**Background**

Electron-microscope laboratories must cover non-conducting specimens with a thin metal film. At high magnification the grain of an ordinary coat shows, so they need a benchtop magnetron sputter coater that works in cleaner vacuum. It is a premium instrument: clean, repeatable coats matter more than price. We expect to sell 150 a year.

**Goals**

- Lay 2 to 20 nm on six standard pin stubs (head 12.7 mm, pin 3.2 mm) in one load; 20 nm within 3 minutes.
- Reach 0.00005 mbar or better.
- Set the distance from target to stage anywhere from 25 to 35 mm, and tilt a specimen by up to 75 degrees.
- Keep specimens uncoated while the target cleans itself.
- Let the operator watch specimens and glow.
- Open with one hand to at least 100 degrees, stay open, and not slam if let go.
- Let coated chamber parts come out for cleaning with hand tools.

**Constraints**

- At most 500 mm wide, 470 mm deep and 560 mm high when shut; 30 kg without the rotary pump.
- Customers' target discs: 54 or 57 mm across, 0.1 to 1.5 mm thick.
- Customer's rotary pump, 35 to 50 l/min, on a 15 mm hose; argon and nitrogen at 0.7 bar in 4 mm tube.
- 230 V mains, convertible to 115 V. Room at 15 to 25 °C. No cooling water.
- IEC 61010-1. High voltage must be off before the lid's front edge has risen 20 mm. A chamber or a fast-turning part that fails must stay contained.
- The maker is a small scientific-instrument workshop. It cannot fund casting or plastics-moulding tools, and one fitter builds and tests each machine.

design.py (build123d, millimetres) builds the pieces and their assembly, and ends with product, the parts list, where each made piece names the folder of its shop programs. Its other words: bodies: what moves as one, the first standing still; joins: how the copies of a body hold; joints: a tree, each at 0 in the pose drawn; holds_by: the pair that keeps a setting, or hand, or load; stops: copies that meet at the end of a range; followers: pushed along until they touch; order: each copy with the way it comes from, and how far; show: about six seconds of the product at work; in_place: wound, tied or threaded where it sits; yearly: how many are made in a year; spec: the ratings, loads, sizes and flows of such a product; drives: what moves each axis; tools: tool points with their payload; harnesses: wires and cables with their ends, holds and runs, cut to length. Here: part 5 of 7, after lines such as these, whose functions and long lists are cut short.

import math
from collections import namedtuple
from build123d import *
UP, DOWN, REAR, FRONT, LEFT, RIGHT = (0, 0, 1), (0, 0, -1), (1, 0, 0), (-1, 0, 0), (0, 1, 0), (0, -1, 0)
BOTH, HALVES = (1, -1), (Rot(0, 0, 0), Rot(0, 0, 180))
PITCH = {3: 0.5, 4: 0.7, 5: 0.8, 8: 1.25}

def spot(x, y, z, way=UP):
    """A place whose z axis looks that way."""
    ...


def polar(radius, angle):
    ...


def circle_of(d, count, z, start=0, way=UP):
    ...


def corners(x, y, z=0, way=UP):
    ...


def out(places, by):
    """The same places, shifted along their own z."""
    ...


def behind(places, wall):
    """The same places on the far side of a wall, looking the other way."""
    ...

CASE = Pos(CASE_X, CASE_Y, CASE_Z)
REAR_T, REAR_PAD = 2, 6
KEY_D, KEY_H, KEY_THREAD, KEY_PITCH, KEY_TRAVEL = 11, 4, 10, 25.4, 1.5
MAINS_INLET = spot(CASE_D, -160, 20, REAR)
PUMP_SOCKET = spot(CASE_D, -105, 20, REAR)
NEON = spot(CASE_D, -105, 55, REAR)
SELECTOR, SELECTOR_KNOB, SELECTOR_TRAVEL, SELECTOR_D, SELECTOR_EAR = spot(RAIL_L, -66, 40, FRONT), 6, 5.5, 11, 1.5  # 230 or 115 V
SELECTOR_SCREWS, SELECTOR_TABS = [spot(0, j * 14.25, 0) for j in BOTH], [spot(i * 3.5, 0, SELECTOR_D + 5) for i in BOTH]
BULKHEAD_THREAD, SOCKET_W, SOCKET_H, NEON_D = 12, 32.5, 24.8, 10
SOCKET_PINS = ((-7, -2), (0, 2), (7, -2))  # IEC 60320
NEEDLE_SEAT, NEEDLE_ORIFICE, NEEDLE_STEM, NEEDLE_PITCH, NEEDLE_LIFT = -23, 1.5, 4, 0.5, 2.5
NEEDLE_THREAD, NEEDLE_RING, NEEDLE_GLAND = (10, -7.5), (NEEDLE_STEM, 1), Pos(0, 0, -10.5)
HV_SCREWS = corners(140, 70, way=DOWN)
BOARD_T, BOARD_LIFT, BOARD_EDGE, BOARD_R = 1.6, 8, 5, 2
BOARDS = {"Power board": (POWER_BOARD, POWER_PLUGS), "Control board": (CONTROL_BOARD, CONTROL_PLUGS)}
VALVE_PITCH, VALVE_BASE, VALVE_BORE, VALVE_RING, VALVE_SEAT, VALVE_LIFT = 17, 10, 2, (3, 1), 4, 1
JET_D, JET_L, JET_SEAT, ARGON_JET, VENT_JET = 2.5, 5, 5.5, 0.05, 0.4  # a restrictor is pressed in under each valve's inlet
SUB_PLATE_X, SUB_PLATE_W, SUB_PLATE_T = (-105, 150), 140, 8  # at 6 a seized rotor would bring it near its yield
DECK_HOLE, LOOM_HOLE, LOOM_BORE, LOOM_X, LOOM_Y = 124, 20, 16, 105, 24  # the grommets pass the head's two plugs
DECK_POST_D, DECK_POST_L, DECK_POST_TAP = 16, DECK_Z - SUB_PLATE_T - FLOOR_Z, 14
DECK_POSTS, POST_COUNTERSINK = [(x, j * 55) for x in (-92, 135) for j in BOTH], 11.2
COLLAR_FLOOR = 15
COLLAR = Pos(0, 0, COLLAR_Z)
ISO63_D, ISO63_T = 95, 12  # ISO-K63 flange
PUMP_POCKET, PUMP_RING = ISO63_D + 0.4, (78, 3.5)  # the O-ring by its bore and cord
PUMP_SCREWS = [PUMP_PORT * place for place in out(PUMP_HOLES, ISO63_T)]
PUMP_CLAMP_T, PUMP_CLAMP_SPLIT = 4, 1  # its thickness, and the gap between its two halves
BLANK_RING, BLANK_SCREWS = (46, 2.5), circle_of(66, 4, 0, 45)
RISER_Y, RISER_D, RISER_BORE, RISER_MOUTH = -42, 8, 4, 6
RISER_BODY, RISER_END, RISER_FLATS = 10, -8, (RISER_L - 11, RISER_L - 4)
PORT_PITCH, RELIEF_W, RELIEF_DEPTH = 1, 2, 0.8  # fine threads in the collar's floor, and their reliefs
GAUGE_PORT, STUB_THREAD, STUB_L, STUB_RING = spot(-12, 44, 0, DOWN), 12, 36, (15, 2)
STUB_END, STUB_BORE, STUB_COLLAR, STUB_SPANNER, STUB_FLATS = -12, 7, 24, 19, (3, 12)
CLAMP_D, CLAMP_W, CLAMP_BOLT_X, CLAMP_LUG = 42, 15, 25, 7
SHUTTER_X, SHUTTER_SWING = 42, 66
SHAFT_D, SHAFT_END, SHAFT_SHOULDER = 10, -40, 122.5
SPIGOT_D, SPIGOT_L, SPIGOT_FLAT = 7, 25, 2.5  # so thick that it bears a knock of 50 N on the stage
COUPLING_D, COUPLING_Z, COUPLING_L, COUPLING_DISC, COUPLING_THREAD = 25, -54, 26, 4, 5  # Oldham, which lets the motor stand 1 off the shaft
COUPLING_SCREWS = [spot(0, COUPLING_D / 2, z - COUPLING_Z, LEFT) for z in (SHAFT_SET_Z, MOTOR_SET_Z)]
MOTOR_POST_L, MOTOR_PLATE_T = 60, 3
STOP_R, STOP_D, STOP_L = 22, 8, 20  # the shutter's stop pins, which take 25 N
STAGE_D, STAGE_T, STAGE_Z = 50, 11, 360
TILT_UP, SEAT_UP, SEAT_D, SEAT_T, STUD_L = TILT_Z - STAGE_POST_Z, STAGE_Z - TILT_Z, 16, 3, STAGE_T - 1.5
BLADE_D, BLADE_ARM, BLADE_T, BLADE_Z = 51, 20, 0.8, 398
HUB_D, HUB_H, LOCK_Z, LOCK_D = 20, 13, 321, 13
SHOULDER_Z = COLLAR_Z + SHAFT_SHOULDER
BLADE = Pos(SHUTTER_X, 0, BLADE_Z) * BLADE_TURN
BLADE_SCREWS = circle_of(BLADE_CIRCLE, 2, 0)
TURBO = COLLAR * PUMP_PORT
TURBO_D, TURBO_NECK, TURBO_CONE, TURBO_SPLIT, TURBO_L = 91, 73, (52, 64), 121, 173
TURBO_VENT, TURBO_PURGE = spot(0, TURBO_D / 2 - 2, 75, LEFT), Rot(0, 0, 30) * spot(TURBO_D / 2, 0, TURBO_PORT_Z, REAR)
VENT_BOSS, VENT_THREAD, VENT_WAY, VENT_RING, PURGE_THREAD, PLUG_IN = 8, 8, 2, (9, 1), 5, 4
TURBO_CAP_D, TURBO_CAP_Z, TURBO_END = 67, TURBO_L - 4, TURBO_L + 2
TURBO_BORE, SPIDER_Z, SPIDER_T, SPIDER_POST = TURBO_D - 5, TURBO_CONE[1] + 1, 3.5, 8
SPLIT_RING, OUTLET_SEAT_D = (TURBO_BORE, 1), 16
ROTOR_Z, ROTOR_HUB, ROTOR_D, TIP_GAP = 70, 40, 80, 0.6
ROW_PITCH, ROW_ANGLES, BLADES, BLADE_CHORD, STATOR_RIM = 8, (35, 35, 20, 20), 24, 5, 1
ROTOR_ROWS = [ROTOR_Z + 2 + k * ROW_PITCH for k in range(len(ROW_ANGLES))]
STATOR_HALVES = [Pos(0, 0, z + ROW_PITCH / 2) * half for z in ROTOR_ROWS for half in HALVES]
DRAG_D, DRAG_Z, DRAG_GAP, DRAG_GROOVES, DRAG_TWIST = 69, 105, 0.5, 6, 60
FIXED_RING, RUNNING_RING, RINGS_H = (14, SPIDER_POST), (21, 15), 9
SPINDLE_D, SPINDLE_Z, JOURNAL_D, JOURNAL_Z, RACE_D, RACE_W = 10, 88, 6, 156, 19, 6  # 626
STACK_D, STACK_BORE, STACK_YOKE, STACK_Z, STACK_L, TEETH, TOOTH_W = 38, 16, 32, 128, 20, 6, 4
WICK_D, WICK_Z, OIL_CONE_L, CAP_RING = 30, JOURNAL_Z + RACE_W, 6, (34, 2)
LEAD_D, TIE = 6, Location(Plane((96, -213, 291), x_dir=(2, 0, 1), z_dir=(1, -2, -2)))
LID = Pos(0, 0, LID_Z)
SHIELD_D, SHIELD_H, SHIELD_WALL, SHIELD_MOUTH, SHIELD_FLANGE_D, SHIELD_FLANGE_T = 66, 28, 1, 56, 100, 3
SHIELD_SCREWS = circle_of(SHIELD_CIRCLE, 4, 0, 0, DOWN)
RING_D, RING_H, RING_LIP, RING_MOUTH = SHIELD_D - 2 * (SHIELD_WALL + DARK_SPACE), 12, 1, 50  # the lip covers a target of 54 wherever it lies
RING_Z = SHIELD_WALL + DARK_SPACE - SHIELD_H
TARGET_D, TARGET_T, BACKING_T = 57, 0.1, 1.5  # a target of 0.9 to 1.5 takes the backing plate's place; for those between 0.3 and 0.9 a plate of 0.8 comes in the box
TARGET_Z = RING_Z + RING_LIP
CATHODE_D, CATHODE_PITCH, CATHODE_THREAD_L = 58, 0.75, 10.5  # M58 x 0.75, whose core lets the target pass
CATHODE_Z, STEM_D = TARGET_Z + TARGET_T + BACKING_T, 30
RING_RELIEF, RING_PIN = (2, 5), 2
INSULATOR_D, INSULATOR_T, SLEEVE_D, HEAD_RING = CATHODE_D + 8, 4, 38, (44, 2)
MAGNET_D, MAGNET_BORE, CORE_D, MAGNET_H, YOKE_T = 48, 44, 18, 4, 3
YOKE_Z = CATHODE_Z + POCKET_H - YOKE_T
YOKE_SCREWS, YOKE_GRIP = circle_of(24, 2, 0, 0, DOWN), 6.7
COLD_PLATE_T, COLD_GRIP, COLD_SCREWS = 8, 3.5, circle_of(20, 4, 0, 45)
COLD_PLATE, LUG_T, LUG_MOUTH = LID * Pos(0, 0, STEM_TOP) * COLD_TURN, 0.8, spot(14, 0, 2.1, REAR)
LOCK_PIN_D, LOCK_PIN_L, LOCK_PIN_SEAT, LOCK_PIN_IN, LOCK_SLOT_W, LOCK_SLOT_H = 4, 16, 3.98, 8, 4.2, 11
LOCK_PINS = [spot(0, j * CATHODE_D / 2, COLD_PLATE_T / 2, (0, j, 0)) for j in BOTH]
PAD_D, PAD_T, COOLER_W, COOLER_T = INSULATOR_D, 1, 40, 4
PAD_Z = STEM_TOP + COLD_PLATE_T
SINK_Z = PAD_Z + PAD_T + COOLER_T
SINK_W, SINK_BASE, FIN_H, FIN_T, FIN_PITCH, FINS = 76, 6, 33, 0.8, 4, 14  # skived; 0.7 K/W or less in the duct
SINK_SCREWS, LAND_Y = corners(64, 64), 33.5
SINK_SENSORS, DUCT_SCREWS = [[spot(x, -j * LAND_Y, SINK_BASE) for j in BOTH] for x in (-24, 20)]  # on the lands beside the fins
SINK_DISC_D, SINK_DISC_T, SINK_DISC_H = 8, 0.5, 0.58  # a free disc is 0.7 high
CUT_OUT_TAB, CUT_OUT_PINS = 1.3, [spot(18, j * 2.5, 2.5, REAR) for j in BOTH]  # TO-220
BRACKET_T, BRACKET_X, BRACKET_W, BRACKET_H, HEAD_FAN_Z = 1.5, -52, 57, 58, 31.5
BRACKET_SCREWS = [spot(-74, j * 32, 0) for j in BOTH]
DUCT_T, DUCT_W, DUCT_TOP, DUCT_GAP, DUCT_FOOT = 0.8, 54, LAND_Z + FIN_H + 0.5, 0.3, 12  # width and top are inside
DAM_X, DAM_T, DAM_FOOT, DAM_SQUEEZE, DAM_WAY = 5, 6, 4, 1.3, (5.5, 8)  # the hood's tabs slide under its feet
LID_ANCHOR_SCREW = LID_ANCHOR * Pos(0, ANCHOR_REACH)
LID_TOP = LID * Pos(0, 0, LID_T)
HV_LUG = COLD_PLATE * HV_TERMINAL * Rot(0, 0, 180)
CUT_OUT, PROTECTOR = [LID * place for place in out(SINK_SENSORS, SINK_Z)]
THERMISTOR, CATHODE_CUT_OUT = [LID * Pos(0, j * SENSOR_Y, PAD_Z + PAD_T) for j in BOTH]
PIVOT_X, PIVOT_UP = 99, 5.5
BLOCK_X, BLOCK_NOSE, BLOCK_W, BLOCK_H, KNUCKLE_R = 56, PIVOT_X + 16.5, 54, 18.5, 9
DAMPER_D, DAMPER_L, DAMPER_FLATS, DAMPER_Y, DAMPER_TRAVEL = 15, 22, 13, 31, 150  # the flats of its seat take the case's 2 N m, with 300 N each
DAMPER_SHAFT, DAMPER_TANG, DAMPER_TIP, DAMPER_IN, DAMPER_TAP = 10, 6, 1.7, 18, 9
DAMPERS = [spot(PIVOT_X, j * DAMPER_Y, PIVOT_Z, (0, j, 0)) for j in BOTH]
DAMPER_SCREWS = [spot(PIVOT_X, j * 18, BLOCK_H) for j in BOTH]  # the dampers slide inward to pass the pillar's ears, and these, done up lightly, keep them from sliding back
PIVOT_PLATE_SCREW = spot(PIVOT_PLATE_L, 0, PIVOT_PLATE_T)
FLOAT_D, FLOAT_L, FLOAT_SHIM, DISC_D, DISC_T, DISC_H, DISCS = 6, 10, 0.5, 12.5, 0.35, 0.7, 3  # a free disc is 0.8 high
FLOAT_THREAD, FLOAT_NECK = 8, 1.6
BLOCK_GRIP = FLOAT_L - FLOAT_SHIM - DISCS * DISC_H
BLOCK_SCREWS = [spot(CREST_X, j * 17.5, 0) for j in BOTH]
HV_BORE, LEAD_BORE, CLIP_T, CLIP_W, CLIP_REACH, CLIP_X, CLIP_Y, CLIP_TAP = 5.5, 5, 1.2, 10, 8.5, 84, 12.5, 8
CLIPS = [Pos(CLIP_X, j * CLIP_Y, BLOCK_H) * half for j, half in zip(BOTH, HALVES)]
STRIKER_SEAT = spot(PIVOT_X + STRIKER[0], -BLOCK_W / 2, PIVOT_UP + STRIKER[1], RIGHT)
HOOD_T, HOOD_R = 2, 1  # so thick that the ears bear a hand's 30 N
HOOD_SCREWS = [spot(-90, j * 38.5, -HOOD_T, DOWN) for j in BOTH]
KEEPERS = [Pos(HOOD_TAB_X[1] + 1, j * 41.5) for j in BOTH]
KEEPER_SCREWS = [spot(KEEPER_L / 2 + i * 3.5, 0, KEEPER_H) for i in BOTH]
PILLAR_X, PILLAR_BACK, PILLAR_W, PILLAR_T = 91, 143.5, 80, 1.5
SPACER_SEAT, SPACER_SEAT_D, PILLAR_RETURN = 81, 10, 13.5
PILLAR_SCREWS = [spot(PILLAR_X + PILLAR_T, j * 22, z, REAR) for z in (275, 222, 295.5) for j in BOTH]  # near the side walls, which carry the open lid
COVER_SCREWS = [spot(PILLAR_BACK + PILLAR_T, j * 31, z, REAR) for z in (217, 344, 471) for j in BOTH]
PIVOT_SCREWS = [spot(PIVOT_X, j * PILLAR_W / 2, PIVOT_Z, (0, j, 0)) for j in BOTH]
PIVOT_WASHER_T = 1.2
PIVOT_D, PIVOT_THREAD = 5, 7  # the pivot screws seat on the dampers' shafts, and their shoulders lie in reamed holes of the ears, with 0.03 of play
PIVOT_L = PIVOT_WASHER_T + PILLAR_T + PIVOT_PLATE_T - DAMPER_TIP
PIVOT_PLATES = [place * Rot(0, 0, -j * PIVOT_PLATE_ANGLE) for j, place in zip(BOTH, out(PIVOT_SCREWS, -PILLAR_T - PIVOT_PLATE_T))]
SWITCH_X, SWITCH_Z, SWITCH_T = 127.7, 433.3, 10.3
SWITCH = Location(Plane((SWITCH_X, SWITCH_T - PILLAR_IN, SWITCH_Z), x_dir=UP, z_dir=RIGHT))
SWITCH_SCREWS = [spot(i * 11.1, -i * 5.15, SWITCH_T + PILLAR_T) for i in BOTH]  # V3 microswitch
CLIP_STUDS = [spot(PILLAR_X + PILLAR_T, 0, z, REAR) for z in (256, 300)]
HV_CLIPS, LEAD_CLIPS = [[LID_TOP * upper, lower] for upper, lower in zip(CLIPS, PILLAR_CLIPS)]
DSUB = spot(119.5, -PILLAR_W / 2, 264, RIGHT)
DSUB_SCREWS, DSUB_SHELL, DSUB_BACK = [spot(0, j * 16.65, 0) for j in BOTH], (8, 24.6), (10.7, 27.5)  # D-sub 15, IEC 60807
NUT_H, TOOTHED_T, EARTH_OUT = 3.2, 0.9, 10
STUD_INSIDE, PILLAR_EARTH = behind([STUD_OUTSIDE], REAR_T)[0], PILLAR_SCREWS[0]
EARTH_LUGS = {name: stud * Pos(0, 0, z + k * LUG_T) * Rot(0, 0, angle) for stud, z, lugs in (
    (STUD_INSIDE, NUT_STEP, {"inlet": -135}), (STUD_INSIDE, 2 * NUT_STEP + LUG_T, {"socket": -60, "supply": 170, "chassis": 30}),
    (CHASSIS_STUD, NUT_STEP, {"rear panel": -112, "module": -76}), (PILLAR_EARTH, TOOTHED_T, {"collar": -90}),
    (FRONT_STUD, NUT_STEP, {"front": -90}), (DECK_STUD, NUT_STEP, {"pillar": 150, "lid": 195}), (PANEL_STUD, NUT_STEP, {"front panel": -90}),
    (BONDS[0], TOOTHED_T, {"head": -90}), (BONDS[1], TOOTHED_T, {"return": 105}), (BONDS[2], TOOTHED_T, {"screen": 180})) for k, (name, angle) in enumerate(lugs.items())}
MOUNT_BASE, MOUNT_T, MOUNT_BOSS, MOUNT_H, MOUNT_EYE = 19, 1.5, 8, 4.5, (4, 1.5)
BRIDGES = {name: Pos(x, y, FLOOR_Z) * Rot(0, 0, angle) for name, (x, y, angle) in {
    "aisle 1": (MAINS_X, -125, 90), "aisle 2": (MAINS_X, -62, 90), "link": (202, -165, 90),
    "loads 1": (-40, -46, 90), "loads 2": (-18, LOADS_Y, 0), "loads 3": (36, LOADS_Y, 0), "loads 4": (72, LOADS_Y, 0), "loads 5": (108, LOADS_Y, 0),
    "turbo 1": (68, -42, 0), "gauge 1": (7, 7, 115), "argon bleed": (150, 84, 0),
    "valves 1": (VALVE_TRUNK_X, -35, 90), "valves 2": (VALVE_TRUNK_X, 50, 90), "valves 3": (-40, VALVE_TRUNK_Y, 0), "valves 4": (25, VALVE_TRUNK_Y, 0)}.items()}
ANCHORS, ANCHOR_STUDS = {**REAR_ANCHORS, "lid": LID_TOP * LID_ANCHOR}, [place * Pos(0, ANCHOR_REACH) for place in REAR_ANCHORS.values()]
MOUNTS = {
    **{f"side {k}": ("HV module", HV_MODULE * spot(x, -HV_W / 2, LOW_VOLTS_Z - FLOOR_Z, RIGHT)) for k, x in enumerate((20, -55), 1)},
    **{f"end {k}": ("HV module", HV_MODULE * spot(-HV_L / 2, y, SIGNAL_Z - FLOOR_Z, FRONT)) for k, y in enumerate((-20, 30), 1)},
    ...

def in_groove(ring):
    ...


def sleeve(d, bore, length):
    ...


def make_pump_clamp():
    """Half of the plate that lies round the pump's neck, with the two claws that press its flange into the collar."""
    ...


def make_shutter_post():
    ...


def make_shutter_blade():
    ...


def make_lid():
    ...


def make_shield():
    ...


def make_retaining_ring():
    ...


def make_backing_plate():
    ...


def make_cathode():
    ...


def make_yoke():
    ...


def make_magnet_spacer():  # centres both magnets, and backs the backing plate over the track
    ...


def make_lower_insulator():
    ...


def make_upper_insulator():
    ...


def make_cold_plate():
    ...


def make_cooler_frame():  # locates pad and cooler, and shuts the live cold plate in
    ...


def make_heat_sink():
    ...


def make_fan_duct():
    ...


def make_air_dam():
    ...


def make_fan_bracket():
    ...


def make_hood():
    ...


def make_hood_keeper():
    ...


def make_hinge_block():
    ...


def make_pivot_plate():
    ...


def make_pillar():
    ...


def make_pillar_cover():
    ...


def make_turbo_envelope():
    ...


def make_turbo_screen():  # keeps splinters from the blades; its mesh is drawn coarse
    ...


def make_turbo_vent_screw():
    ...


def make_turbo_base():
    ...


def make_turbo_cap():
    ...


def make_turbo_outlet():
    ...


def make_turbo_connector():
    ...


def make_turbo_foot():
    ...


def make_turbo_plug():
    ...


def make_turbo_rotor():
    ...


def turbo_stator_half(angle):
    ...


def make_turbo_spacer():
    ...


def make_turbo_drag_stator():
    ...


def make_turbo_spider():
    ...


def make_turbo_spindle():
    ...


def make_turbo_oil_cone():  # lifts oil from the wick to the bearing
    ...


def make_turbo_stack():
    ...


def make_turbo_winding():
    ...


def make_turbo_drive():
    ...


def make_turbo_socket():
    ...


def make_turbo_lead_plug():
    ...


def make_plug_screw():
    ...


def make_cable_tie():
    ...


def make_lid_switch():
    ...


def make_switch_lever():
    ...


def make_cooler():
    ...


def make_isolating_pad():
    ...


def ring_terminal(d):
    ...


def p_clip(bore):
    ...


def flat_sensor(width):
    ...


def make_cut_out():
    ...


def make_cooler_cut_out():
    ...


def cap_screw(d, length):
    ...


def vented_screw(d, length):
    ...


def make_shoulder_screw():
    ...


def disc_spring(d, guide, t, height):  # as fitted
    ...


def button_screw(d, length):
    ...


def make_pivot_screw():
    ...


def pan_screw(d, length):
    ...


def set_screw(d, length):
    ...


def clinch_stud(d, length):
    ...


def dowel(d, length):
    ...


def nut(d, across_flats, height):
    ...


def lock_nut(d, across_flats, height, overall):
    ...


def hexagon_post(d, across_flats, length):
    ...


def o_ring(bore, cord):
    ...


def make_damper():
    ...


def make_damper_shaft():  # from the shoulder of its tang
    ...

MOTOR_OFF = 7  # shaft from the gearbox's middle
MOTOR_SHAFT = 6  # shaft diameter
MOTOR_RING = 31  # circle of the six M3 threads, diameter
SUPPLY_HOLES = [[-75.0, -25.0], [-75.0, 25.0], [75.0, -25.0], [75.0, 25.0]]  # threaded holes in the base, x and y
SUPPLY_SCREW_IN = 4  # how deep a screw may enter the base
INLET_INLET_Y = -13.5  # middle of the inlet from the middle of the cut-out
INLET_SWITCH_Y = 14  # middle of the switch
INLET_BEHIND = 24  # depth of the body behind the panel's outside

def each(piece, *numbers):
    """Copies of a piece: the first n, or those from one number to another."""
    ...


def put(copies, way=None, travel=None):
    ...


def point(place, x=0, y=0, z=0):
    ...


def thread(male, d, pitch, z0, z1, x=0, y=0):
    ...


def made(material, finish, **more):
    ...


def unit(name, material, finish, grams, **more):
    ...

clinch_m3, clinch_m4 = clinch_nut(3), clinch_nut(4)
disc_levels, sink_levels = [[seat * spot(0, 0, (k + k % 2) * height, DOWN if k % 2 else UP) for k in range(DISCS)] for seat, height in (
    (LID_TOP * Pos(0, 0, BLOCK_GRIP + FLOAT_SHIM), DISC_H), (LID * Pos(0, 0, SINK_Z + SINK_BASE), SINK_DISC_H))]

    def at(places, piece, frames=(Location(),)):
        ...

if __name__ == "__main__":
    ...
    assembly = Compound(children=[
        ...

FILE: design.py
        Pos(SHUTTER_X, 0, SHOULDER_Z) * make_shutter_post(),  # Shutter post-1
        spot(SHUTTER_X, -SPIGOT_FLAT - 6, LOCK_Z, RIGHT) * hexagon_post(3, 5, 10),  # Shutter lock screw-1
        BLADE * make_shutter_blade(),  # Shutter blade-1
        *at(out(BLADE_SCREWS, BLADE_T), cap_screw(3, 6), [BLADE]),  # Blade screw
        TURBO * make_turbo_envelope(),  # Turbo envelope-1
        TURBO * make_turbo_screen(),  # Turbo screen-1
        TURBO * make_turbo_base(),  # Turbo base-1
        TURBO * make_turbo_rotor(),  # Turbo rotor-1
        *at(STATOR_HALVES[:4], turbo_stator_half(ROW_ANGLES[0]), [TURBO]),  # Turbo inlet stator
        *at(STATOR_HALVES[4:], turbo_stator_half(ROW_ANGLES[-1]), [TURBO]),  # Turbo stator
        *at([Pos(0, 0, z - (ROW_PITCH - STATOR_RIM) / 2) for z in ROTOR_ROWS], make_turbo_spacer(), [TURBO]),  # Turbo spacer
        TURBO * make_turbo_drag_stator(),  # Turbo drag stator-1
        TURBO * Pos(0, 0, DRAG_Z) * sleeve(DRAG_D, DRAG_D - 3, TURBO_SPLIT - DRAG_Z),  # Turbo drum-1
        TURBO * Pos(0, 0, SPIDER_Z) * make_turbo_spider(),  # Turbo spider-1
        TURBO * Pos(0, 0, ROTOR_Z) * sleeve(*FIXED_RING, RINGS_H),  # Turbo fixed magnet-1
        TURBO * Pos(0, 0, ROTOR_Z) * sleeve(*RUNNING_RING, RINGS_H),  # Turbo running magnet-1
        TURBO * make_turbo_spindle(),  # Turbo spindle-1
        TURBO * Pos(0, 0, STACK_Z) * sleeve(STACK_BORE - 1, SPINDLE_D, STACK_L),  # Turbo motor magnet-1
        TURBO * Pos(0, 0, STACK_Z) * make_turbo_stack(),  # Turbo stack-1
        *at([Rot(0, 0, 360 * k / TEETH) * Pos(0, 0, STACK_Z) for k in range(TEETH)], make_turbo_winding(), [TURBO]),  # Turbo winding
        TURBO * Pos(0, 0, JOURNAL_Z) * sleeve(RACE_D, 11.1, RACE_W),  # Turbo outer race-1
        TURBO * Pos(0, 0, JOURNAL_Z) * sleeve(11, JOURNAL_D, RACE_W),  # Turbo inner race-1
        TURBO * Pos(0, 0, WICK_Z) * make_turbo_oil_cone(),  # Turbo oil cone-1
        TURBO * Pos(0, 0, WICK_Z) * sleeve(WICK_D, 11.2, TURBO_CAP_Z - WICK_Z),  # Turbo wick-1
        TURBO * Pos(0, 0, TURBO_CAP_Z) * in_groove(CAP_RING) * o_ring(*CAP_RING),  # Turbo cap seal-1
        TURBO * make_turbo_cap(),  # Turbo cap-1
        TURBO * make_turbo_outlet(),  # Turbo outlet-1
        TURBO * make_turbo_connector(),  # Turbo connector-1
        TURBO * make_turbo_drive(),  # Turbo drive-1
        TURBO * Pos(0, 0, TURBO_SPLIT) * in_groove(SPLIT_RING) * o_ring(*SPLIT_RING),  # Turbo envelope seal-1
        TURBO * TURBO_VENT * Pos(0, 0, VENT_BOSS) * in_groove(VENT_RING) * o_ring(*VENT_RING),  # Turbo vent seal-1
        TURBO * TURBO_VENT * Pos(0, 0, VENT_BOSS) * make_turbo_vent_screw(),  # Turbo vent screw-1
        TURBO * TURBO_PURGE * Pos(0, 0, -2) * make_turbo_plug(),  # Turbo purge plug-1
        *at(corners(39, 39, TURBO_END), make_turbo_foot(), [TURBO]),  # Turbo foot
        TURBO * in_groove(PUMP_RING) * o_ring(*PUMP_RING),  # Pump seal-1
        *at([Pos(0, 0, ISO63_T) * half for half in HALVES], make_pump_clamp(), [TURBO]),  # Pump clamp
        *at(out(PUMP_SCREWS, PUMP_CLAMP_T), button_screw(8, 25), [COLLAR]),  # Pump screw
        DSUB * make_turbo_socket(),  # Turbo socket-1
        *at(behind(DSUB_SCREWS, PILLAR_T), pan_screw(3, 5), [DSUB]),  # Socket screw
        DSUB * make_turbo_lead_plug(),  # Turbo plug-1
        *at(out(DSUB_SCREWS, 10), make_plug_screw(), [DSUB]),  # Plug screw
        TIE * Rot(0, 0, 75) * make_cable_tie(),  # Cable tie-1
        make_pillar(),  # Pillar-1
        *at(behind(PILLAR_SCREWS, PILLAR_T), sleeve(8, 4.3, PILLAR_X - SPACER_SEAT)),  # Pillar spacer
        *at(out([PILLAR_EARTH], TOOTHED_T + LUG_T) + PILLAR_SCREWS[1:], cap_screw(4, 20)),  # Pillar screw
        make_pillar_cover(),  # Pillar cover-1
        *at(COVER_SCREWS, pan_screw(3, 6)),  # Cover screw
        *at(behind(COVER_SCREWS, 2 * PILLAR_T), clinch_m3),  # Cover nut
        SWITCH * make_lid_switch(),  # Lid switch-1
        SWITCH * make_switch_lever(),  # Switch lever-1
        *at(SWITCH_SCREWS, cap_screw(3, 16), [SWITCH]),  # Switch screw
        *at(behind(SWITCH_SCREWS, SWITCH_T + PILLAR_T), nut(3, 5.5, 2.4), [SWITCH]),  # Switch nut
        *at(DAMPERS, make_damper()),  # Hinge damper
        *at(PIVOT_PLATES, make_damper_shaft()),  # Damper shaft
        *at(PIVOT_PLATES, make_pivot_plate()),  # Pivot plate
        *at(out([PIVOT_PLATE_SCREW], PILLAR_T), pan_screw(3, 4), PIVOT_PLATES),  # Pivot plate screw
        *at(PIVOT_SCREWS, sleeve(12, PIVOT_D + 0.2, PIVOT_WASHER_T)),  # Pivot washer
        *at(out(PIVOT_SCREWS, PIVOT_WASHER_T), make_pivot_screw()),  # Pivot screw
        LID_TOP * make_hinge_block(),  # Hinge block-1
        *at(out(DAMPER_SCREWS, PIVOT_UP + DAMPER_FLATS / 2 + 6 - BLOCK_H), set_screw(4, 6), [LID_TOP]),  # Damper screw
        *at(HV_CLIPS, p_clip(HV_BORE)),  # HV clip
        *at(LEAD_CLIPS, p_clip(LEAD_BORE)),  # Lead clip
        *at(out(CLIPS, CLIP_T) + out([LID_ANCHOR_SCREW], MOUNT_T), pan_screw(3, 8), [LID_TOP]),  # Clip screw
        *at(out(CLIP_STUDS, -PILLAR_T) + out(ANCHOR_STUDS, -REAR_T), clinch_stud(3, 8)),  # Clip stud
        *at(out(CLIP_STUDS, CLIP_T) + out(ANCHOR_STUDS, MOUNT_T), lock_nut(3, 5.5, 2.4, 4)),  # Clip nut
        *at(BLOCK_SCREWS, make_shoulder_screw(), [LID_TOP]),  # Block screw
        *at(out(BLOCK_SCREWS, BLOCK_GRIP), sleeve(14, FLOAT_D + 0.2, FLOAT_SHIM), [LID_TOP]),  # Spring shim

        *at(BLOCK_SCREWS, disc_spring(DISC_D, FLOAT_D, DISC_T, DISC_H), disc_levels),  # Disc spring
        LID_TOP * STRIKER_SEAT * Pos(0, 0, -10) * dowel(3, 20),  # Striker pin-1
        LID * make_lid(),  # Lid-1
        LID * make_shield(),  # Dark space shield-1
        *at(out(SHIELD_SCREWS, SHIELD_FLANGE_T), vented_screw(3, 8), [LID]),  # Shield screw
        LID * Pos(0, 0, RING_Z) * make_retaining_ring(),  # Retaining ring-1
        LID * Pos(0, 0, TARGET_Z) * sleeve(TARGET_D, 0, TARGET_T),  # Target-1
        LID * Pos(0, 0, TARGET_Z + TARGET_T) * make_backing_plate(),  # Backing plate-1
        LID * Pos(0, 0, CATHODE_Z) * make_cathode(),  # Cathode-1
        LID * Pos(0, 0, YOKE_Z) * make_yoke(),  # Yoke-1
        LID * Pos(0, 0, YOKE_Z) * make_magnet_spacer(),  # Magnet spacer-1
        *at(out(YOKE_SCREWS, YOKE_GRIP - YOKE_Z), vented_screw(3, 16), [LID]),  # Yoke screw
        LID * Pos(0, 0, YOKE_Z - MAGNET_H) * sleeve(MAGNET_D, MAGNET_BORE, MAGNET_H),  # Ring magnet-1
        LID * Pos(0, 0, YOKE_Z - MAGNET_H) * sleeve(CORE_D, 0, MAGNET_H),  # Centre magnet-1
        LID * make_lower_insulator(),  # Lower insulator-1
        *at([spot(0, 0, z, DOWN) * in_groove(HEAD_RING) for z in (-INSULATOR_T, 0)], o_ring(*HEAD_RING), [LID]),  # Head seal
        LID_TOP * make_upper_insulator(),  # Upper insulator-1
        COLD_PLATE * make_cold_plate(),  # Cold plate-1
        *at(out(COLD_SCREWS, COLD_GRIP), cap_screw(4, 12), [COLD_PLATE]),  # Cathode screw
        *at(out(LOCK_PINS, -LOCK_PIN_IN), dowel(LOCK_PIN_D, LOCK_PIN_L), [COLD_PLATE]),  # Cathode pin
        HV_LUG * ring_terminal(3),  # Ring terminal-1
        THERMISTOR * flat_sensor(5),  # Thermistor-1
        CATHODE_CUT_OUT * flat_sensor(7),  # Cathode cut-out-1
        CUT_OUT * make_cut_out(),  # Thermal cut-out-1
        PROTECTOR * make_cooler_cut_out(),  # Cooler cut-out-1
        *at(out([HV_LUG], LUG_T) + out([CUT_OUT, PROTECTOR], CUT_OUT_TAB), pan_screw(3, 6)),  # Terminal screw
        LID * Pos(0, 0, PAD_Z) * make_isolating_pad(),  # Isolating pad-1
        LID * Pos(0, 0, PAD_Z + PAD_T) * make_cooler(),  # Cooler-1
        LID_TOP * make_cooler_frame(),  # Cooler frame-1
        LID * Pos(0, 0, SINK_Z) * make_heat_sink(),  # Heat sink-1
        *at(SINK_SCREWS, disc_spring(SINK_DISC_D, 3, SINK_DISC_T, SINK_DISC_H), sink_levels),  # Sink disc spring
        *at(out(SINK_SCREWS, SINK_Z + SINK_BASE + DISCS * SINK_DISC_H), cap_screw(3, 30), [LID]),  # Sink screw
        LID_TOP * make_fan_duct(),  # Fan duct-1
        *at(out(DUCT_SCREWS, SINK_Z + DUCT_T), pan_screw(3, 6), [LID]),  # Duct screw
        LID_TOP * Pos(DAM_X, 0) * make_air_dam(),  # Air dam-1
        LID_TOP * make_fan_bracket(),  # Fan bracket-1
        *at(out(BRACKET_SCREWS, BRACKET_T), cap_screw(4, 8), [LID_TOP]),  # Bracket screw
        *at(KEEPERS, make_hood_keeper(), [LID_TOP]),  # Hood keeper
        *at(KEEPER_SCREWS, cap_screw(3, 12), [LID_TOP * keeper for keeper in KEEPERS]),  # Keeper screw
        LID_TOP * make_hood(),  # Hood-1
        *at(HOOD_SCREWS, cap_screw(3, 6), [LID_TOP]),  # Hood screw
        *at(behind(HOOD_SCREWS, HOOD_T + BRACKET_T), clinch_m3, [LID_TOP]),  # Hood nut
    ])

PALE, GREY, TRIM = "#e4e5e4 paint", "#c4c6c3 paint", "#9c9992 paint"
BAR, SHEET, PROFILE, STEEL, STAINLESS = "aluminium 6061-T6", "aluminium 5052-H32", "aluminium 6063-T6", "steel DC01", "stainless steel 304"
TURBO_PUMP = "turbomolecular pump ISO-K63, 60 l/s, backing KF16, with brushless motor and plug-on drive, 24 V 80 W"
KF_CLAMP = "KF clamp KF10/16, stainless, hinged, wing nut"
GEAR_MOTOR = "gear motor 37 mm, 12 V 3 W, 10 rpm, 1 N m"
FAN = "axial fan 50 x 50 x 15, 21 m3/h, brushless motor 12 V 1.5 W"
KEY = "panel push button 10 mm, momentary, black, 24 V 0.1 A, with or without a red LED"
INLET = "IEC appliance inlet with switch and fuse, C14, 10 A (UL 15 A), snap-in, 2 mm"
SLIDE_SWITCH = "voltage selector slide switch 115/230, panel mounting, 3 A 250 V"
NEEDLE = "fine metering needle valve, ten turns, 0 to 100 sccm, panel mounting M12, push-in 4 mm, FKM packing"
DAMPER = f"rotary vane damper for lids, single vane, {DAMPER_D} x {DAMPER_L}, {DAMPER_FLATS} across flats, one-way, {DAMPER_TRAVEL} degrees, 2 N m, one of each hand"
VALVE = "solenoid valve 2/2, 15 mm, for a manifold, sprung shut, FKM seat, 24 V 2 W"
DSUB_PLUG = "D-sub cable plug, 15 ways, metal hood with thumb screws"
MICROSWITCH = "snap-action microswitch V3 with formed lever, differential 0.2, overtravel 1, 5 A 250 V"
PSU = "enclosed power supply 24 V 200 W, 8.4 A, wide-range input 88 to 264 V AC, 215 x 115 x 30"
CENTRING_RING = "KF16 centring ring, stainless, with FKM O-ring 18 x 5"
FOOT = "rubber foot 20 x 10, screw hole M4, 9 kg"

MADE = {
    "Chassis": made("galvanised steel DX51D", "zinc steel"),
    "Side rail": made(PROFILE, TRIM), "Upper bezel": made(PROFILE, TRIM), "Lower bezel": made(PROFILE, TRIM),
    "Corner post": made(BAR, TRIM), "Cheek": made(BAR, TRIM), "Rear trim": made(BAR, TRIM),
    "Top cover": made(SHEET, PALE), "Bottom cover": made(SHEET, PALE), "Front panel": made(SHEET, PALE), "Rear panel": made(SHEET, "aluminium"),
    "Display housing": made("ABS", "#e4e5e4 plastic"),
    "Control board": made("FR4", "green plastic"), "Power board": made("FR4", "green plastic"),
    "Manifold": made(BAR, "aluminium"), "Deck post": made(BAR, "aluminium"), "Sub plate": made(BAR, "aluminium"), "Deck plate": made(STEEL, PALE),
    "Collar": made(BAR, "aluminium", threads=[thread(False, RISER_D, PORT_PITCH, 0, COLLAR_FLOOR, 0, RISER_Y), thread(False, STUB_THREAD, PORT_PITCH, 0, COLLAR_FLOOR, *point(GAUGE_PORT)[:2])]),
    "Port blank": made(BAR, "aluminium"), "Glass cylinder": made("borosilicate glass 3.3", "clear"), "Gasket": made("rubber NBR", "black rubber"),
    "Guard": made("PC", "clear"),  # cut by laser and bent hot, where a routed edge would be clearer
    "Baffle": made(STAINLESS, "stainless"), "Baffle spacer": made(STAINLESS, "stainless"),
    "Gas riser": made(STAINLESS, "stainless", threads=[thread(True, RISER_D, PORT_PITCH, -RELIEF_W, RISER_END)]),
    "Gauge stub": made(STAINLESS, "stainless", threads=[thread(True, STUB_THREAD, PORT_PITCH, -RELIEF_W, STUB_END)]),
    "Backing tube": made(BAR, "aluminium"), "Pump clamp": made(STAINLESS, "stainless"),
    "Drive housing": made(BAR, "aluminium"), "Drive shaft": made(STAINLESS, "stainless"), "Motor plate": made(SHEET, "aluminium"),
    "Stage post": made(STAINLESS, "stainless"),
    "Stage knuckle": made(STAINLESS, "stainless", threads=[thread(True, 5, PITCH[5], SEAT_UP + 2 * PITCH[5], SEAT_UP + STUD_L)]),
    "Stage": made(BAR, "aluminium", threads=[thread(False, 5, 0.8, 0, STAGE_T)]),
    "Shutter post": made(STAINLESS, "stainless"), "Shutter blade": made(STAINLESS, "stainless"),
    "Pillar": made(STEEL, GREY), "Pillar cover": made(STEEL, GREY), "Hood": made(STEEL, GREY), "Fan bracket": made(STEEL, "zinc steel"),
    "Pivot plate": made(STAINLESS, "stainless"), "Hinge block": made(BAR, "aluminium"), "Hood keeper": made(BAR, "aluminium"),
    "Lid": made(BAR, "aluminium"), "Dark space shield": made(BAR, "aluminium"), "Backing plate": made(SHEET, "aluminium"),
    "Retaining ring": made(STAINLESS, "stainless", threads=[thread(False, CATHODE_D, CATHODE_PITCH, RING_RELIEF[1], RING_H)]),
    "Cathode": made("copper OFHC", "copper", threads=[thread(True, CATHODE_D, CATHODE_PITCH, 0, CATHODE_THREAD_L)]), "Magnet spacer": made("copper OFHC", "copper"),
    "Yoke": made("mild steel S235", "nickel"), "Lower insulator": made("PTFE", "white plastic"), "Upper insulator": made("PTFE", "white plastic"),
    "Cold plate": made("copper", "copper"), "Cooler frame": made("acetal (POM)", "white plastic"), "Heat sink": made(PROFILE, "aluminium"),
    "Fan duct": made(SHEET, "aluminium"), "Air dam": made("foam", "black rubber"),  # closed-cell EPDM
}
# The set screws of couplings and dampers and the motor, stop pin, sink and pivot screws go in with thread locker; those in the vacuum go in dry.
STANDARD = {
    "ISO4762 M3x6": ["Blade screw", "Hood screw"], "ISO4762 M3x8": ["Bezel screw"], "ISO4762 M3x12": ["Drive screw", "Keeper screw"],
    "ISO4762 M3x16": ["Valve screw", "Switch screw"], "ISO4762 M3x30": ["Sink screw"], "ISO4762 M3x35": ["Cheek screw"],
    "ISO4762 M4x8": ["Rail screw", "Bracket screw"], "ISO4762 M4x10": ["Motor plate screw", "Tilt screw"], "ISO4762 M4x12": ["Cathode screw", "Stop pin screw"],
    "ISO4762 M4x16": ["Blank screw"], "ISO4762 M4x20": ["Post screw", "Pillar screw"], "ISO4762 M5x12": ["Deck screw"], "ISO4762 M5x20": ["Collar screw"],
    "ISO7380 M4x16": ["Trim screw"], "ISO7380 M8x25": ["Pump screw"], "ISO10642 M3x10": ["Guard screw"], "ISO10642 M5x20": ["Sub plate screw"],
    "ISO7045 M3x5": ["Socket screw", "Selector screw"], "ISO7045 M3x6": ["Display screw", "Board screw", "Motor screw", "Cover screw", "Terminal screw", "Duct screw"],
    "ISO7045 M3x8": ["Panel screw", "Clip screw"],
    "ISO7045 M3x10": ["Housing screw"], "ISO7045 M4x6": ["Supply screw"], "ISO7045 M4x8": ["Foot screw", "Manifold screw", "Module screw", "Relay screw", "Bond screw"], "ISO7045 M4x20": ["Fan screw"],
    "ISO7045 M4x25": ["Case fan screw"], "ISO4026 M3x4": ["Height screw"], "ISO4026 M5x8": ["Shaft set screw"], "ISO4026 M5x10": ["Motor set screw"], "ISO4026 M5x20": ["Stop screw"],
    "ISO7045 M3x4": ["Pivot plate screw"], "ISO4026 M4x6": ["Damper screw"], "ISO2338 4x16": ["Cathode pin"],
    "ISO4032 M3": ["Switch nut"], "ISO4032 M4": ["Earth nut"], "ISO4035 M5": ["Stop nut"], "ISO10511 M3": ["Clip nut"], "ISO10511 M4": ["Case fan nut"], "ISO2338 3x20": ["Striker pin"],
    "ROD M4x30": ["Earth stud"], "STUD M3x8": ["Clip stud"], "STUD M4x18": ["Chassis stud"], "ISO7089 M3": ["Motor washer"], "ISO7089 M4": ["Supply washer"], "DIN137 M4": ["Wave washer"],
    "CLINCH M3": ["Panel nut", "Guard nut", "Cover nut", "Hood nut"], "CLINCH M4": ["Foot nut", "Head fan nut", "Relay nut", "Bond nut"],
    "STANDOFF M3x6": ["Display standoff"], "STANDOFF M3x10": ["Board standoff"], "BEARING 6800": ["Bearing outer", "Bearing inner"],
}
O_RINGS = {"Blank seal": BLANK_RING, "Stub seal": STUB_RING, "Pump seal": PUMP_RING, "Head seal": HEAD_RING, "Valve seal": VALVE_RING}
# The pump's parts: copies, material, finish and grams
TURBO_FIXED = {
    "envelope": (1, STAINLESS, "stainless", 780), "screen": (1, STAINLESS, "stainless", 15), "base": (1, "aluminium", "black paint", 640), "cap": (1, "aluminium", "black paint", 56),
    "inlet stator": (4, "aluminium", "aluminium", 3), "stator": (4, "aluminium", "aluminium", 3), "spacer": (4, "aluminium", "aluminium", 12), "drag stator": (1, "aluminium", "aluminium", 72),
    "spider": (1, STAINLESS, "stainless", 38), "fixed magnet": (1, "samarium cobalt", "nickel", 7.8), "stack": (1, "electrical steel", "steel", 80),
    "winding": (TEETH, "copper", "copper", 6), "outer race": (1, "steel, with ceramic balls", "steel", 6), "wick": (1, "felt", "white plastic", 3),
    "cap seal": (1, "rubber FKM", "black rubber", 0.7), "outlet": (1, STAINLESS, "stainless", 50), "connector": (1, STAINLESS, "stainless", 35),
    "drive": (1, "zinc, with electronics", "#8d9ca3 paint", 280), "vent screw": (1, "pa6", "black plastic", 4), "purge plug": (1, STAINLESS, "stainless", 2),
    "foot": (4, "polyurethane", "#d9dadc plastic", 0.15), "envelope seal": (1, "rubber FKM", "black rubber", 0.4), "vent seal": (1, "rubber FKM", "black rubber", 0.05),
}
TURBO_RUNNING = {
    "rotor": (1, "aluminium", "aluminium", 130), "drum": (1, "carbon fibre", "black plastic", 8), "running magnet": (1, "samarium cobalt", "nickel", 12.7),
    "spindle": (1, "steel", "steel", 45), "motor magnet": (1, "samarium cobalt", "nickel", 16), "inner race": (1, "steel", "steel", 2), "oil cone": (1, "steel", "steel", 1.5),
}
UNITS = {
    "Foot": unit(FOOT, "rubber", "black rubber", 2.8), "Foot washer": unit(FOOT, "zinc steel", "zinc steel", 0.6),
    "Display": unit("character LCD module 40 x 4, 190 x 54, lit, 5 V 1.5 W", "glass and FR4", "#8aa51c plastic", 150),
    "Key switch": unit(KEY, "pa6", "black plastic", 2, threads=[thread(True, KEY_THREAD, 0.75, 0, -8)]), "Key button": unit(KEY, "pa6", "black plastic", 0.5),
    "Lit key button": unit(KEY, "pa6", "black plastic", 0.5), "Key lamp": unit(KEY, "pc", "#e0204a plastic", 0.02),
    "Key nut": unit(KEY, "brass", "nickel", 1.1, threads=[thread(False, KEY_THREAD, 0.75, 0, 2)]),
    "Mains inlet": unit(INLET, "pa6", "black plastic", 27), "Mains rocker": unit(INLET, "pc", "red plastic", 1.5),
    "Pump socket": unit("IEC appliance outlet sheet F, 10 A 250 V, snap-in, 2 mm", "pa6", "black plastic", 14),
    "Voltage selector": unit(SLIDE_SWITCH, "steel and PBT", "nickel", 7, threads=[thread(False, 3, PITCH[3], 0, SELECTOR_EAR, *point(place)[:2]) for place in SELECTOR_SCREWS]),
    "Selector slide": unit(SLIDE_SWITCH, "pa6", "red plastic", 0.3),
    "Neon lamp": unit("neon indicator lamp 230 V 0.3 W, 10 mm, snap-in", "pc", "orange plastic", 3),
    "Gas inlet": unit("push-in bulkhead union M12, 4 mm tube", "brass", "nickel", 22, threads=[thread(True, BULKHEAD_THREAD, 1, 0, -20)]),
    "Needle valve": unit(NEEDLE, "brass", "nickel", 75, threads=[thread(True, BULKHEAD_THREAD, 1, -REAR_T, 10), thread(False, 5, NEEDLE_PITCH, *NEEDLE_THREAD)]),
    "Needle knob": unit(NEEDLE, STAINLESS, "stainless", 15, threads=[thread(True, 5, NEEDLE_PITCH, -4, 14)]), "Needle seal": unit(NEEDLE, "rubber FKM", "black rubber", 0.02),
    "Bulkhead nut": unit("panel nut M12 x 1", "brass", "nickel", 2, threads=[thread(False, BULKHEAD_THREAD, 1, 0, 3)]),
    "Fan frame": unit(FAN, "pbt, glass-filled", "black plastic", 18.6), "Fan rotor": unit(FAN, "pbt, glass-filled", "dark grey plastic", 12.8),
    "Power supply": unit(PSU, "aluminium", "aluminium", 660, threads=[thread(False, 4, 0.7, 0, SUPPLY_SCREW_IN, x, y) for x, y in SUPPLY_HOLES]),
    "Terminal cover": unit(PSU, "pc", "clear", 2.6),
    "HV module": unit("high-voltage power supply module, 230 V in (115 with its link), fused, 1 kV 150 mA regulated, 100 W, with interlock input", "steel", "zinc steel", 2200,
                      threads=[thread(False, 4, 0.7, 0, 6, *point(place)[:2]) for place in HV_SCREWS]),
    "Pump relay": unit("solid state relay 25 A, 24 to 380 V AC, control 3 to 32 V DC", "potted plastic on aluminium", "white plastic", 103),
    "Solenoid valve": unit(VALVE, "stainless steel and PPS", "black plastic", 42), "Valve plunger": unit(VALVE, "stainless steel 430, FKM face", "stainless", 3),
    **{name: unit(f"press-in orifice restrictor {JET_D} x {JET_L}, jewel {orifice}, with screen", STAINLESS, "stainless", 0.13)
       for name, orifice in (("Argon restrictor", ARGON_JET), ("Vent restrictor", VENT_JET))},
    "Manifold fitting": unit("push-in pneumatic fitting M5, 4 mm tube, straight, 10 bar", "brass", "nickel", 7.7, threads=[thread(True, 5, 0.8, 0, -4)]),
    "Chamber fitting": unit("push-in vacuum fitting M8 x 1 with FKM seal, 4 mm tube, straight", STAINLESS, "stainless", 11, threads=[thread(True, RISER_D, PORT_PITCH, 0, -6)]),
    "Guard washer": unit("nylon countersunk washer M3, 12 x 1.6", "pa6", "white plastic", 0.4), "Pivot washer": unit("nylon washer 5.2 x 12 x 1.2", "pa6", "white plastic", 0.13),
    "Pivot screw": unit(f"button head shoulder screw {PIVOT_D} x {PIVOT_L:g}, thread M4 x {PIVOT_THREAD}, stainless", STAINLESS, "stainless", 1.6,
                        threads=[thread(True, 4, PITCH[4], -PIVOT_L, -PIVOT_L - PIVOT_THREAD)]),
    "Pillar spacer": unit("spacer sleeve 4.3 x 8 x 10, stainless", STAINLESS, "stainless", 2.8),
    "Vacuum gauge": unit("vacuum gauge KF16, active Pirani, 24 V 1 W", STAINLESS, "grey paint", 107),
    "Centring ring": unit(CENTRING_RING, STAINLESS, "stainless", 2.5), "Centring seal": unit(CENTRING_RING, "rubber FKM", "black rubber", 2.6),
    "Clamp half": unit(KF_CLAMP, STAINLESS, "stainless", 28), "Clamp bolt": unit(KF_CLAMP, STAINLESS, "stainless", 3.5, threads=[thread(True, 4, 0.7, 0, CLAMP_LUG + 10)]),
    "Clamp wing nut": unit(KF_CLAMP, "pa6", "#d8283a plastic", 3, threads=[thread(False, 4, 0.7, 0, 12)]),
    "Shaft seal": unit("rotary shaft seal 10 x 22 x 7, type A, FKM", "rubber FKM", "black rubber", 4.6),
    "Circlip": unit("shaft circlip DIN 471 10 x 1, groove 9.6 x 1.1", "spring steel", "blackened spring steel", 0.43, flexible=True),
    "Motor post": unit("hexagon standoff M4 x 60, male-female, 7 across flats, brass", "brass", "nickel", 21,
                       threads=[thread(True, 4, 0.7, 0, -8), thread(False, 4, 0.7, MOTOR_POST_L, MOTOR_POST_L - 8)]),
    "Stop pin": unit("aluminium round spacer M4 x 20, threaded, outside 8", "aluminium", "aluminium", 2.1, threads=[thread(False, 4, PITCH[4], 0, STOP_L)]),
    "Shutter lock screw": unit("hexagon standoff M3 x 10, male-female, 5 across flats, stainless", STAINLESS, "stainless", 1.7, threads=[thread(True, 3, 0.5, 0, -6)]),
    "Gear motor": unit(GEAR_MOTOR, "steel", "zinc steel", 163, threads=[thread(False, 3, 0.5, 0, -3, *point(Pos(0, -MOTOR_OFF) * place)[:2]) for place in circle_of(MOTOR_RING, 6, 0, 30)]),
    "Motor shaft": unit(GEAR_MOTOR, "steel", "steel", 7),
    "Coupling": unit("Oldham coupling 25 x 26, bores 6 and 10, set screws M5, acetal disc, 2 N m", "aluminium", "aluminium", 27,
                     threads=[{**thread(False, COUPLING_THREAD, PITCH[COUPLING_THREAD], 0, 0), "from": point(place), "to": point(place, z=(bore - COUPLING_D) / 2)}
                              for place, bore in zip(COUPLING_SCREWS, (SHAFT_D, MOTOR_SHAFT))]),
    **{f"Turbo {name}": unit(TURBO_PUMP, *data) for name, (_, *data) in {**TURBO_FIXED, **TURBO_RUNNING}.items()},
    "Turbo socket": unit("D-sub panel socket, 15 ways, with screw locks", "steel and PBT", "nickel", 10, threads=[thread(False, 3, 0.5, 0, 6, *point(place)[:2]) for place in DSUB_SCREWS]),
    "Turbo plug": unit(DSUB_PLUG, "zinc", "chrome", 40), "Plug screw": unit(DSUB_PLUG, "steel", "nickel", 3.4, threads=[thread(True, 3, 0.5, -2, -6)]),
    "Grommet": unit(f"rubber grommet, bore {LOOM_BORE}, for a hole of {LOOM_HOLE} in a plate of {SUB_PLATE_T}", "rubber EPDM", "black rubber", 2),
    "Tie mount": unit("self-adhesive cable tie mount 19 x 19, for ties to 3.6", "pa6", "white plastic", 0.8),
    "Tie anchor": unit("cable tie anchor 19 x 8, hole 3.4, for ties to 3.6", "pa6", "white plastic", 0.4),
    "Toothed washer": unit("toothed lock washer M4, DIN 6797 A", "spring steel", "zinc steel", 0.15),
    "Earth lug": unit("ring terminal M4, insulated", "copper", "blue plastic", 0.9),
    "Cable tie": unit("cable tie 100 x 3.6", "pa6", "white plastic", 0.4, flexible=True),
    "Lid switch": unit(MICROSWITCH, "pbt", "black plastic", 6.2), "Switch lever": unit(MICROSWITCH, STAINLESS, "stainless", 0.7),
    "Hinge damper": unit(DAMPER, STAINLESS, "stainless", 17),
    "Damper shaft": unit(DAMPER, STAINLESS, "stainless", 14, threads=[thread(False, 4, PITCH[4], DAMPER_TIP, DAMPER_TIP - DAMPER_TAP)]),
    **{name: unit(f"cable clamp, nylon P-clip {bore} x {CLIP_W}, hole 3.4", "pa6", "white plastic", 0.4) for name, bore in (("HV clip", HV_BORE), ("Lead clip", LEAD_BORE))},
    "Block screw": unit("shoulder screw 6 x 10, thread M5 x 8, 12.9", "alloy steel 12.9", "blackened steel", 5.8, threads=[thread(True, 5, PITCH[5], -FLOAT_NECK, -FLOAT_THREAD)]),
    "Disc spring": unit("disc spring DIN 2093 C, 12.5 x 6.2 x 0.35, 151 N", "spring steel 51CrV4", "blackened steel", 0.25, flexible=True),
    "Sink disc spring": unit("disc spring DIN 2093, 8 x 3.2 x 0.5, 357 N", "spring steel 51CrV4", "blackened steel", 0.17, flexible=True),
    "Spring shim": unit("shim washer 6.2 x 14 x 0.5, hardened", "spring steel", "steel", 0.5),
    **{name: unit(f"vented socket cap screw M3 x {length}, ISO 4762, stainless", "stainless steel 316", "stainless", grams, threads=[thread(True, 3, PITCH[3], 0, -length)])
       for name, length, grams in (("Shield screw", 8, 0.9), ("Yoke screw", 16, 1.3), ("Baffle screw", 20, 1.5))},
    "Target": unit("sputter target, platinum, 57 x 0.1", "platinum", "chrome", 5.47),
    "Ring magnet": unit(f"ring magnet {MAGNET_D} x {MAGNET_BORE} x {MAGNET_H}, magnetised along, neodymium", "neodymium", "nickel", 8.7),
    "Centre magnet": {"bought": f"MAGNET {CORE_D}x{MAGNET_H}"},  # its other pole faces the target
    "Ring terminal": unit("ring terminal M3, insulated", "copper", "red plastic", 0.7),
    "Isolating pad": unit("alumina isolating pad, round, 66 x 1", "alumina", "white plastic", 13),
    "Cooler": unit("thermoelectric cooler 40 x 40 x 4, 12 V 40 W", "alumina and bismuth telluride", "white plastic", 24),
    "Thermistor": unit("NTC thermistor 10k, moulded surface sensor 15 x 5 x 3.5", "epoxy", "black plastic", 0.5),
    "Cathode cut-out": unit("bimetal thermal cut-out 15 x 7 x 3.5, insulated case, opens at 70 C, 48 V 0.5 A", "copper and PPS", "white plastic", 1),
    "Thermal cut-out": unit("bimetal thermal cut-out TO-220, opens at 80 C, 48 V 0.5 A", "copper and PPS", "black plastic", 2),
    "Cooler cut-out": unit("bimetal thermal cut-out 16 x 8 x 4.5 with screw tab and leads, insulated case, opens at 80 C, 12 V DC 6 A", "copper and PPS", "white plastic", 2),
}
KEY_CAPS = [["Lit key button-1", "Key lamp-1"], *[[copy] for copy in each("Key button", 4)]]
TURBO_STILL, TURBO_TURNING = [[copy for name, (count, *_) in parts.items() for copy in each(f"Turbo {name}", count)] for parts in (TURBO_FIXED, TURBO_RUNNING)]


def turning_with_shaft(k):
    return [f"{piece}-{k}" for piece in ("Drive shaft", "Coupling", "Shaft set screw", "Motor shaft")] + each("Bearing inner", 2 * k - 1, 2 * k) + each("Circlip", 2 * k - 1, 2 * k)


def mount_steps(piece, way_in):
    """The adhesive mounts of a piece, each pressed squarely on its face."""
    return [{"put": [f"Tie mount-{k}"], "path": [[12 * v for v in heading(place)], way_in]} for k, (carrier, place) in enumerate(MOUNTS.values(), 1) if carrier == piece]


def earth_steps(k, lugs, way, travel):
    return [put(copy, way, travel) for copy in (*[f"Earth lug-{lug}" for lug in lugs], f"Toothed washer-{k}", f"Earth nut-{k}")]


def damper_steps(k, way):
    return [put([f"Hinge damper-{k}", f"Damper shaft-{k}"], way, 30), put(f"Pivot plate-{k}", way, 20)]


def coupling_steps(k, way, *screws):
    return [{"group": f"coupling {k}", "steps": [put(f"Coupling-{k}"), *[put(screw, way, 30) for screw in screws]]}, put(f"@coupling {k}", DOWN, 200)]


def feedthrough_steps(k):
    upper, lower = 2 * k - 1, 2 * k
    return [{"group": f"feedthrough {k}", "steps": [
        put(f"Drive housing-{k}"), put([f"Bearing outer-{upper}", f"Bearing inner-{upper}"], UP, 20), put([f"Bearing outer-{lower}", f"Bearing inner-{lower}"], DOWN, 20),
        put(f"Drive shaft-{k}", UP, 60), put(f"Circlip-{upper}", UP, 160), put(f"Circlip-{lower}", DOWN, 30)]},
        put(f"@feedthrough {k}", DOWN, 200)]


# ---- Wiring. Only the turbo drive's lead lies outside

def heading(place, axis=UP):
    """The way that an axis of a place looks."""
    return [round(v, 3) for v in (place * Pos(*axis)).position - place.position]

def end(on, by, place, row=None, **more):
    """A plug or terminal whose wires leave along the z of its place. The row of a ring or fork is its screw's axis."""
    return {"on": on, "by": by, "at": point(place), "out": heading(place), "row": row or heading(place, REAR), **more}


def terminals(on, by, places, **more):
    """Several terminals of one unit, numbered from 1."""
    middle = sum((place.position for place in places), Vector()) / len(places)
    return {**end(on, by, places[0], **more), "at": point(Pos(middle)), "pins": {str(k): point(place) for k, place in enumerate(places, 1)}}


def header(board, name, **more):
    return {"board": f"{board} board-1", "ref": BOARDS[f"{board} board"][1][name][0], **more}


def over(board, name, x=0, y=0, z=0):
    """A point over a board's header."""
    place, plugs = BOARDS[f"{board} board"]
    return point(place * Pos(*plugs[name][1:3], BOARD_T), x, y, z)


def lug(name, on, **more):
    return end(on, "ring M4", EARTH_LUGS[name] * LUG_MOUTH, heading(EARTH_LUGS[name]), drawn=f"Earth lug-{list(EARTH_LUGS).index(name) + 1}", **more)


def inline(by, at, along, **more):
    return {"by": by, "at": list(at), "along": list(along), **more}


def breakout(at, along, **more):
    return {"at": list(at), "along": list(along), **more}


def ties(bundles, **more):
    """Cable ties at those bridges, anchors and mounts, each round a bundle of that diameter."""
    seats = {**{name: ("Chassis-1", place) for name, place in BRIDGES.items()},
             **{name: (f"Tie anchor-{k}", place * Pos(0, 0, MOUNT_H)) for k, (name, place) in enumerate(ANCHORS.items(), 1)},
             **{name: (f"Tie mount-{k}", place * Pos(0, 0, MOUNT_H)) for k, (name, (_, place)) in enumerate(MOUNTS.items(), 1)}}
    return {name: {"tie": seats[name][0], "at": point(seats[name][1], z=d / 2), "along": heading(seats[name][1], REAR), **more} for name, d in bundles.items()}


def post_tie(k, angle, z, d, **more):
    """A cable tie round a deck post and a bundle of that diameter."""
    return {"tie": f"Deck post-{k}", "at": point(Pos(*DECK_POSTS[k - 1]), *polar((DECK_POST_D + d) / 2, angle), z), "along": UP, **more}


def clipped(piece, k, clips, bore, **more):
    return {"by": f"{piece}-{k}", "at": point(clips[k - 1], 0, -CLIP_REACH, -bore / 2), "along": heading(clips[k - 1], REAR), **more}


def run(cover, *via):
    return {"via": list(via), "cover": cover}


def dressed(*via, **more):
    """A run that is bent by hand along its points."""
    return {"via": list(via), "dressed": True, **more}


def along_land(y, turn):
    """Through the air dam's notch and over the heat sink's screws, to a turn that is clear of the duct's edge."""
    return [[DAM_X, y, ON_LAND - 3.5], [DAM_X + 2 * DAM_T, y, ON_LAND], [turn, y, ON_LAND]]


def pair(nets, start, finish, size, amps, colours=("red", "black"), pins=(1, 2)):
    """Two wires from pins 1 and 2 of one end to those pins of another."""
    return [[net, f"{start}.{k}", f"{finish}.{pin}", f"{size} {colour}", amps] for k, (net, pin, colour) in enumerate(zip(nets.split(), pins, colours), 1)]


def earth_lead(name, after, start, finish, *via, holds=None):
    return {"name": name, "after": after, "ends": {"a": start, "b": finish}, "holds": holds or {}, "runs": [["a", *via, "b"]], "wires": [["PE", "a.1", "b.1", EARTH]]}


def gas_tube(name, colour, start, finish, *via):
    return {"name": name, "after": "Deck screw-4", "ends": {"a": end(start[0], "fitting", start[1]), "b": end(finish[0], "fitting", finish[1])},
            "holds": ties({stop: TUBE_D for stop in via if isinstance(stop, str)}),
            "runs": [["a", *via, "b"]], "cables": [{"kind": f"PU hose {TUBE_D}x2.5 {colour}", "d": TUBE_D, "from": "a", "to": "b"}]}


# Every wire behind the inlet's fuse bears its 10 A, and the 15 A of a machine for 115 V.
LIVE, NEUTRAL, EARTH = [f"1.5 mm2 silicone {colour}" for colour in ("brown", "blue", "green-yellow")]
LIGHT_MAINS, FINE, FLEXING, COOLER_WIRE, TUBE_D = "1 mm2 silicone", "AWG24", "AWG26 silicone", "AWG20 silicone", 4
# Seen from outside with the earth on top, the inlet's live pin is the left one and the outlet's the right one, IEC 60320
INLET_L, INLET_N, INLET_E, *SWITCH_TABS = [CASE * MAINS_INLET * spot(x, y, -INLET_BEHIND - 1, DOWN) for x, y in (
    (-7, INLET_INLET_Y - 2), (7, INLET_INLET_Y - 2), (0, INLET_INLET_Y + 2), *[(i * -4, INLET_SWITCH_Y - j * 3.5) for j in BOTH for i in BOTH])]
SOCKET_N, SOCKET_E, SOCKET_L = [CASE * PUMP_SOCKET * spot(x, y, -21, DOWN) for x, y in SOCKET_PINS]
NEON_TABS = [CASE * NEON * spot(-i * 2.25, 0, -26, DOWN) for i in BOTH]
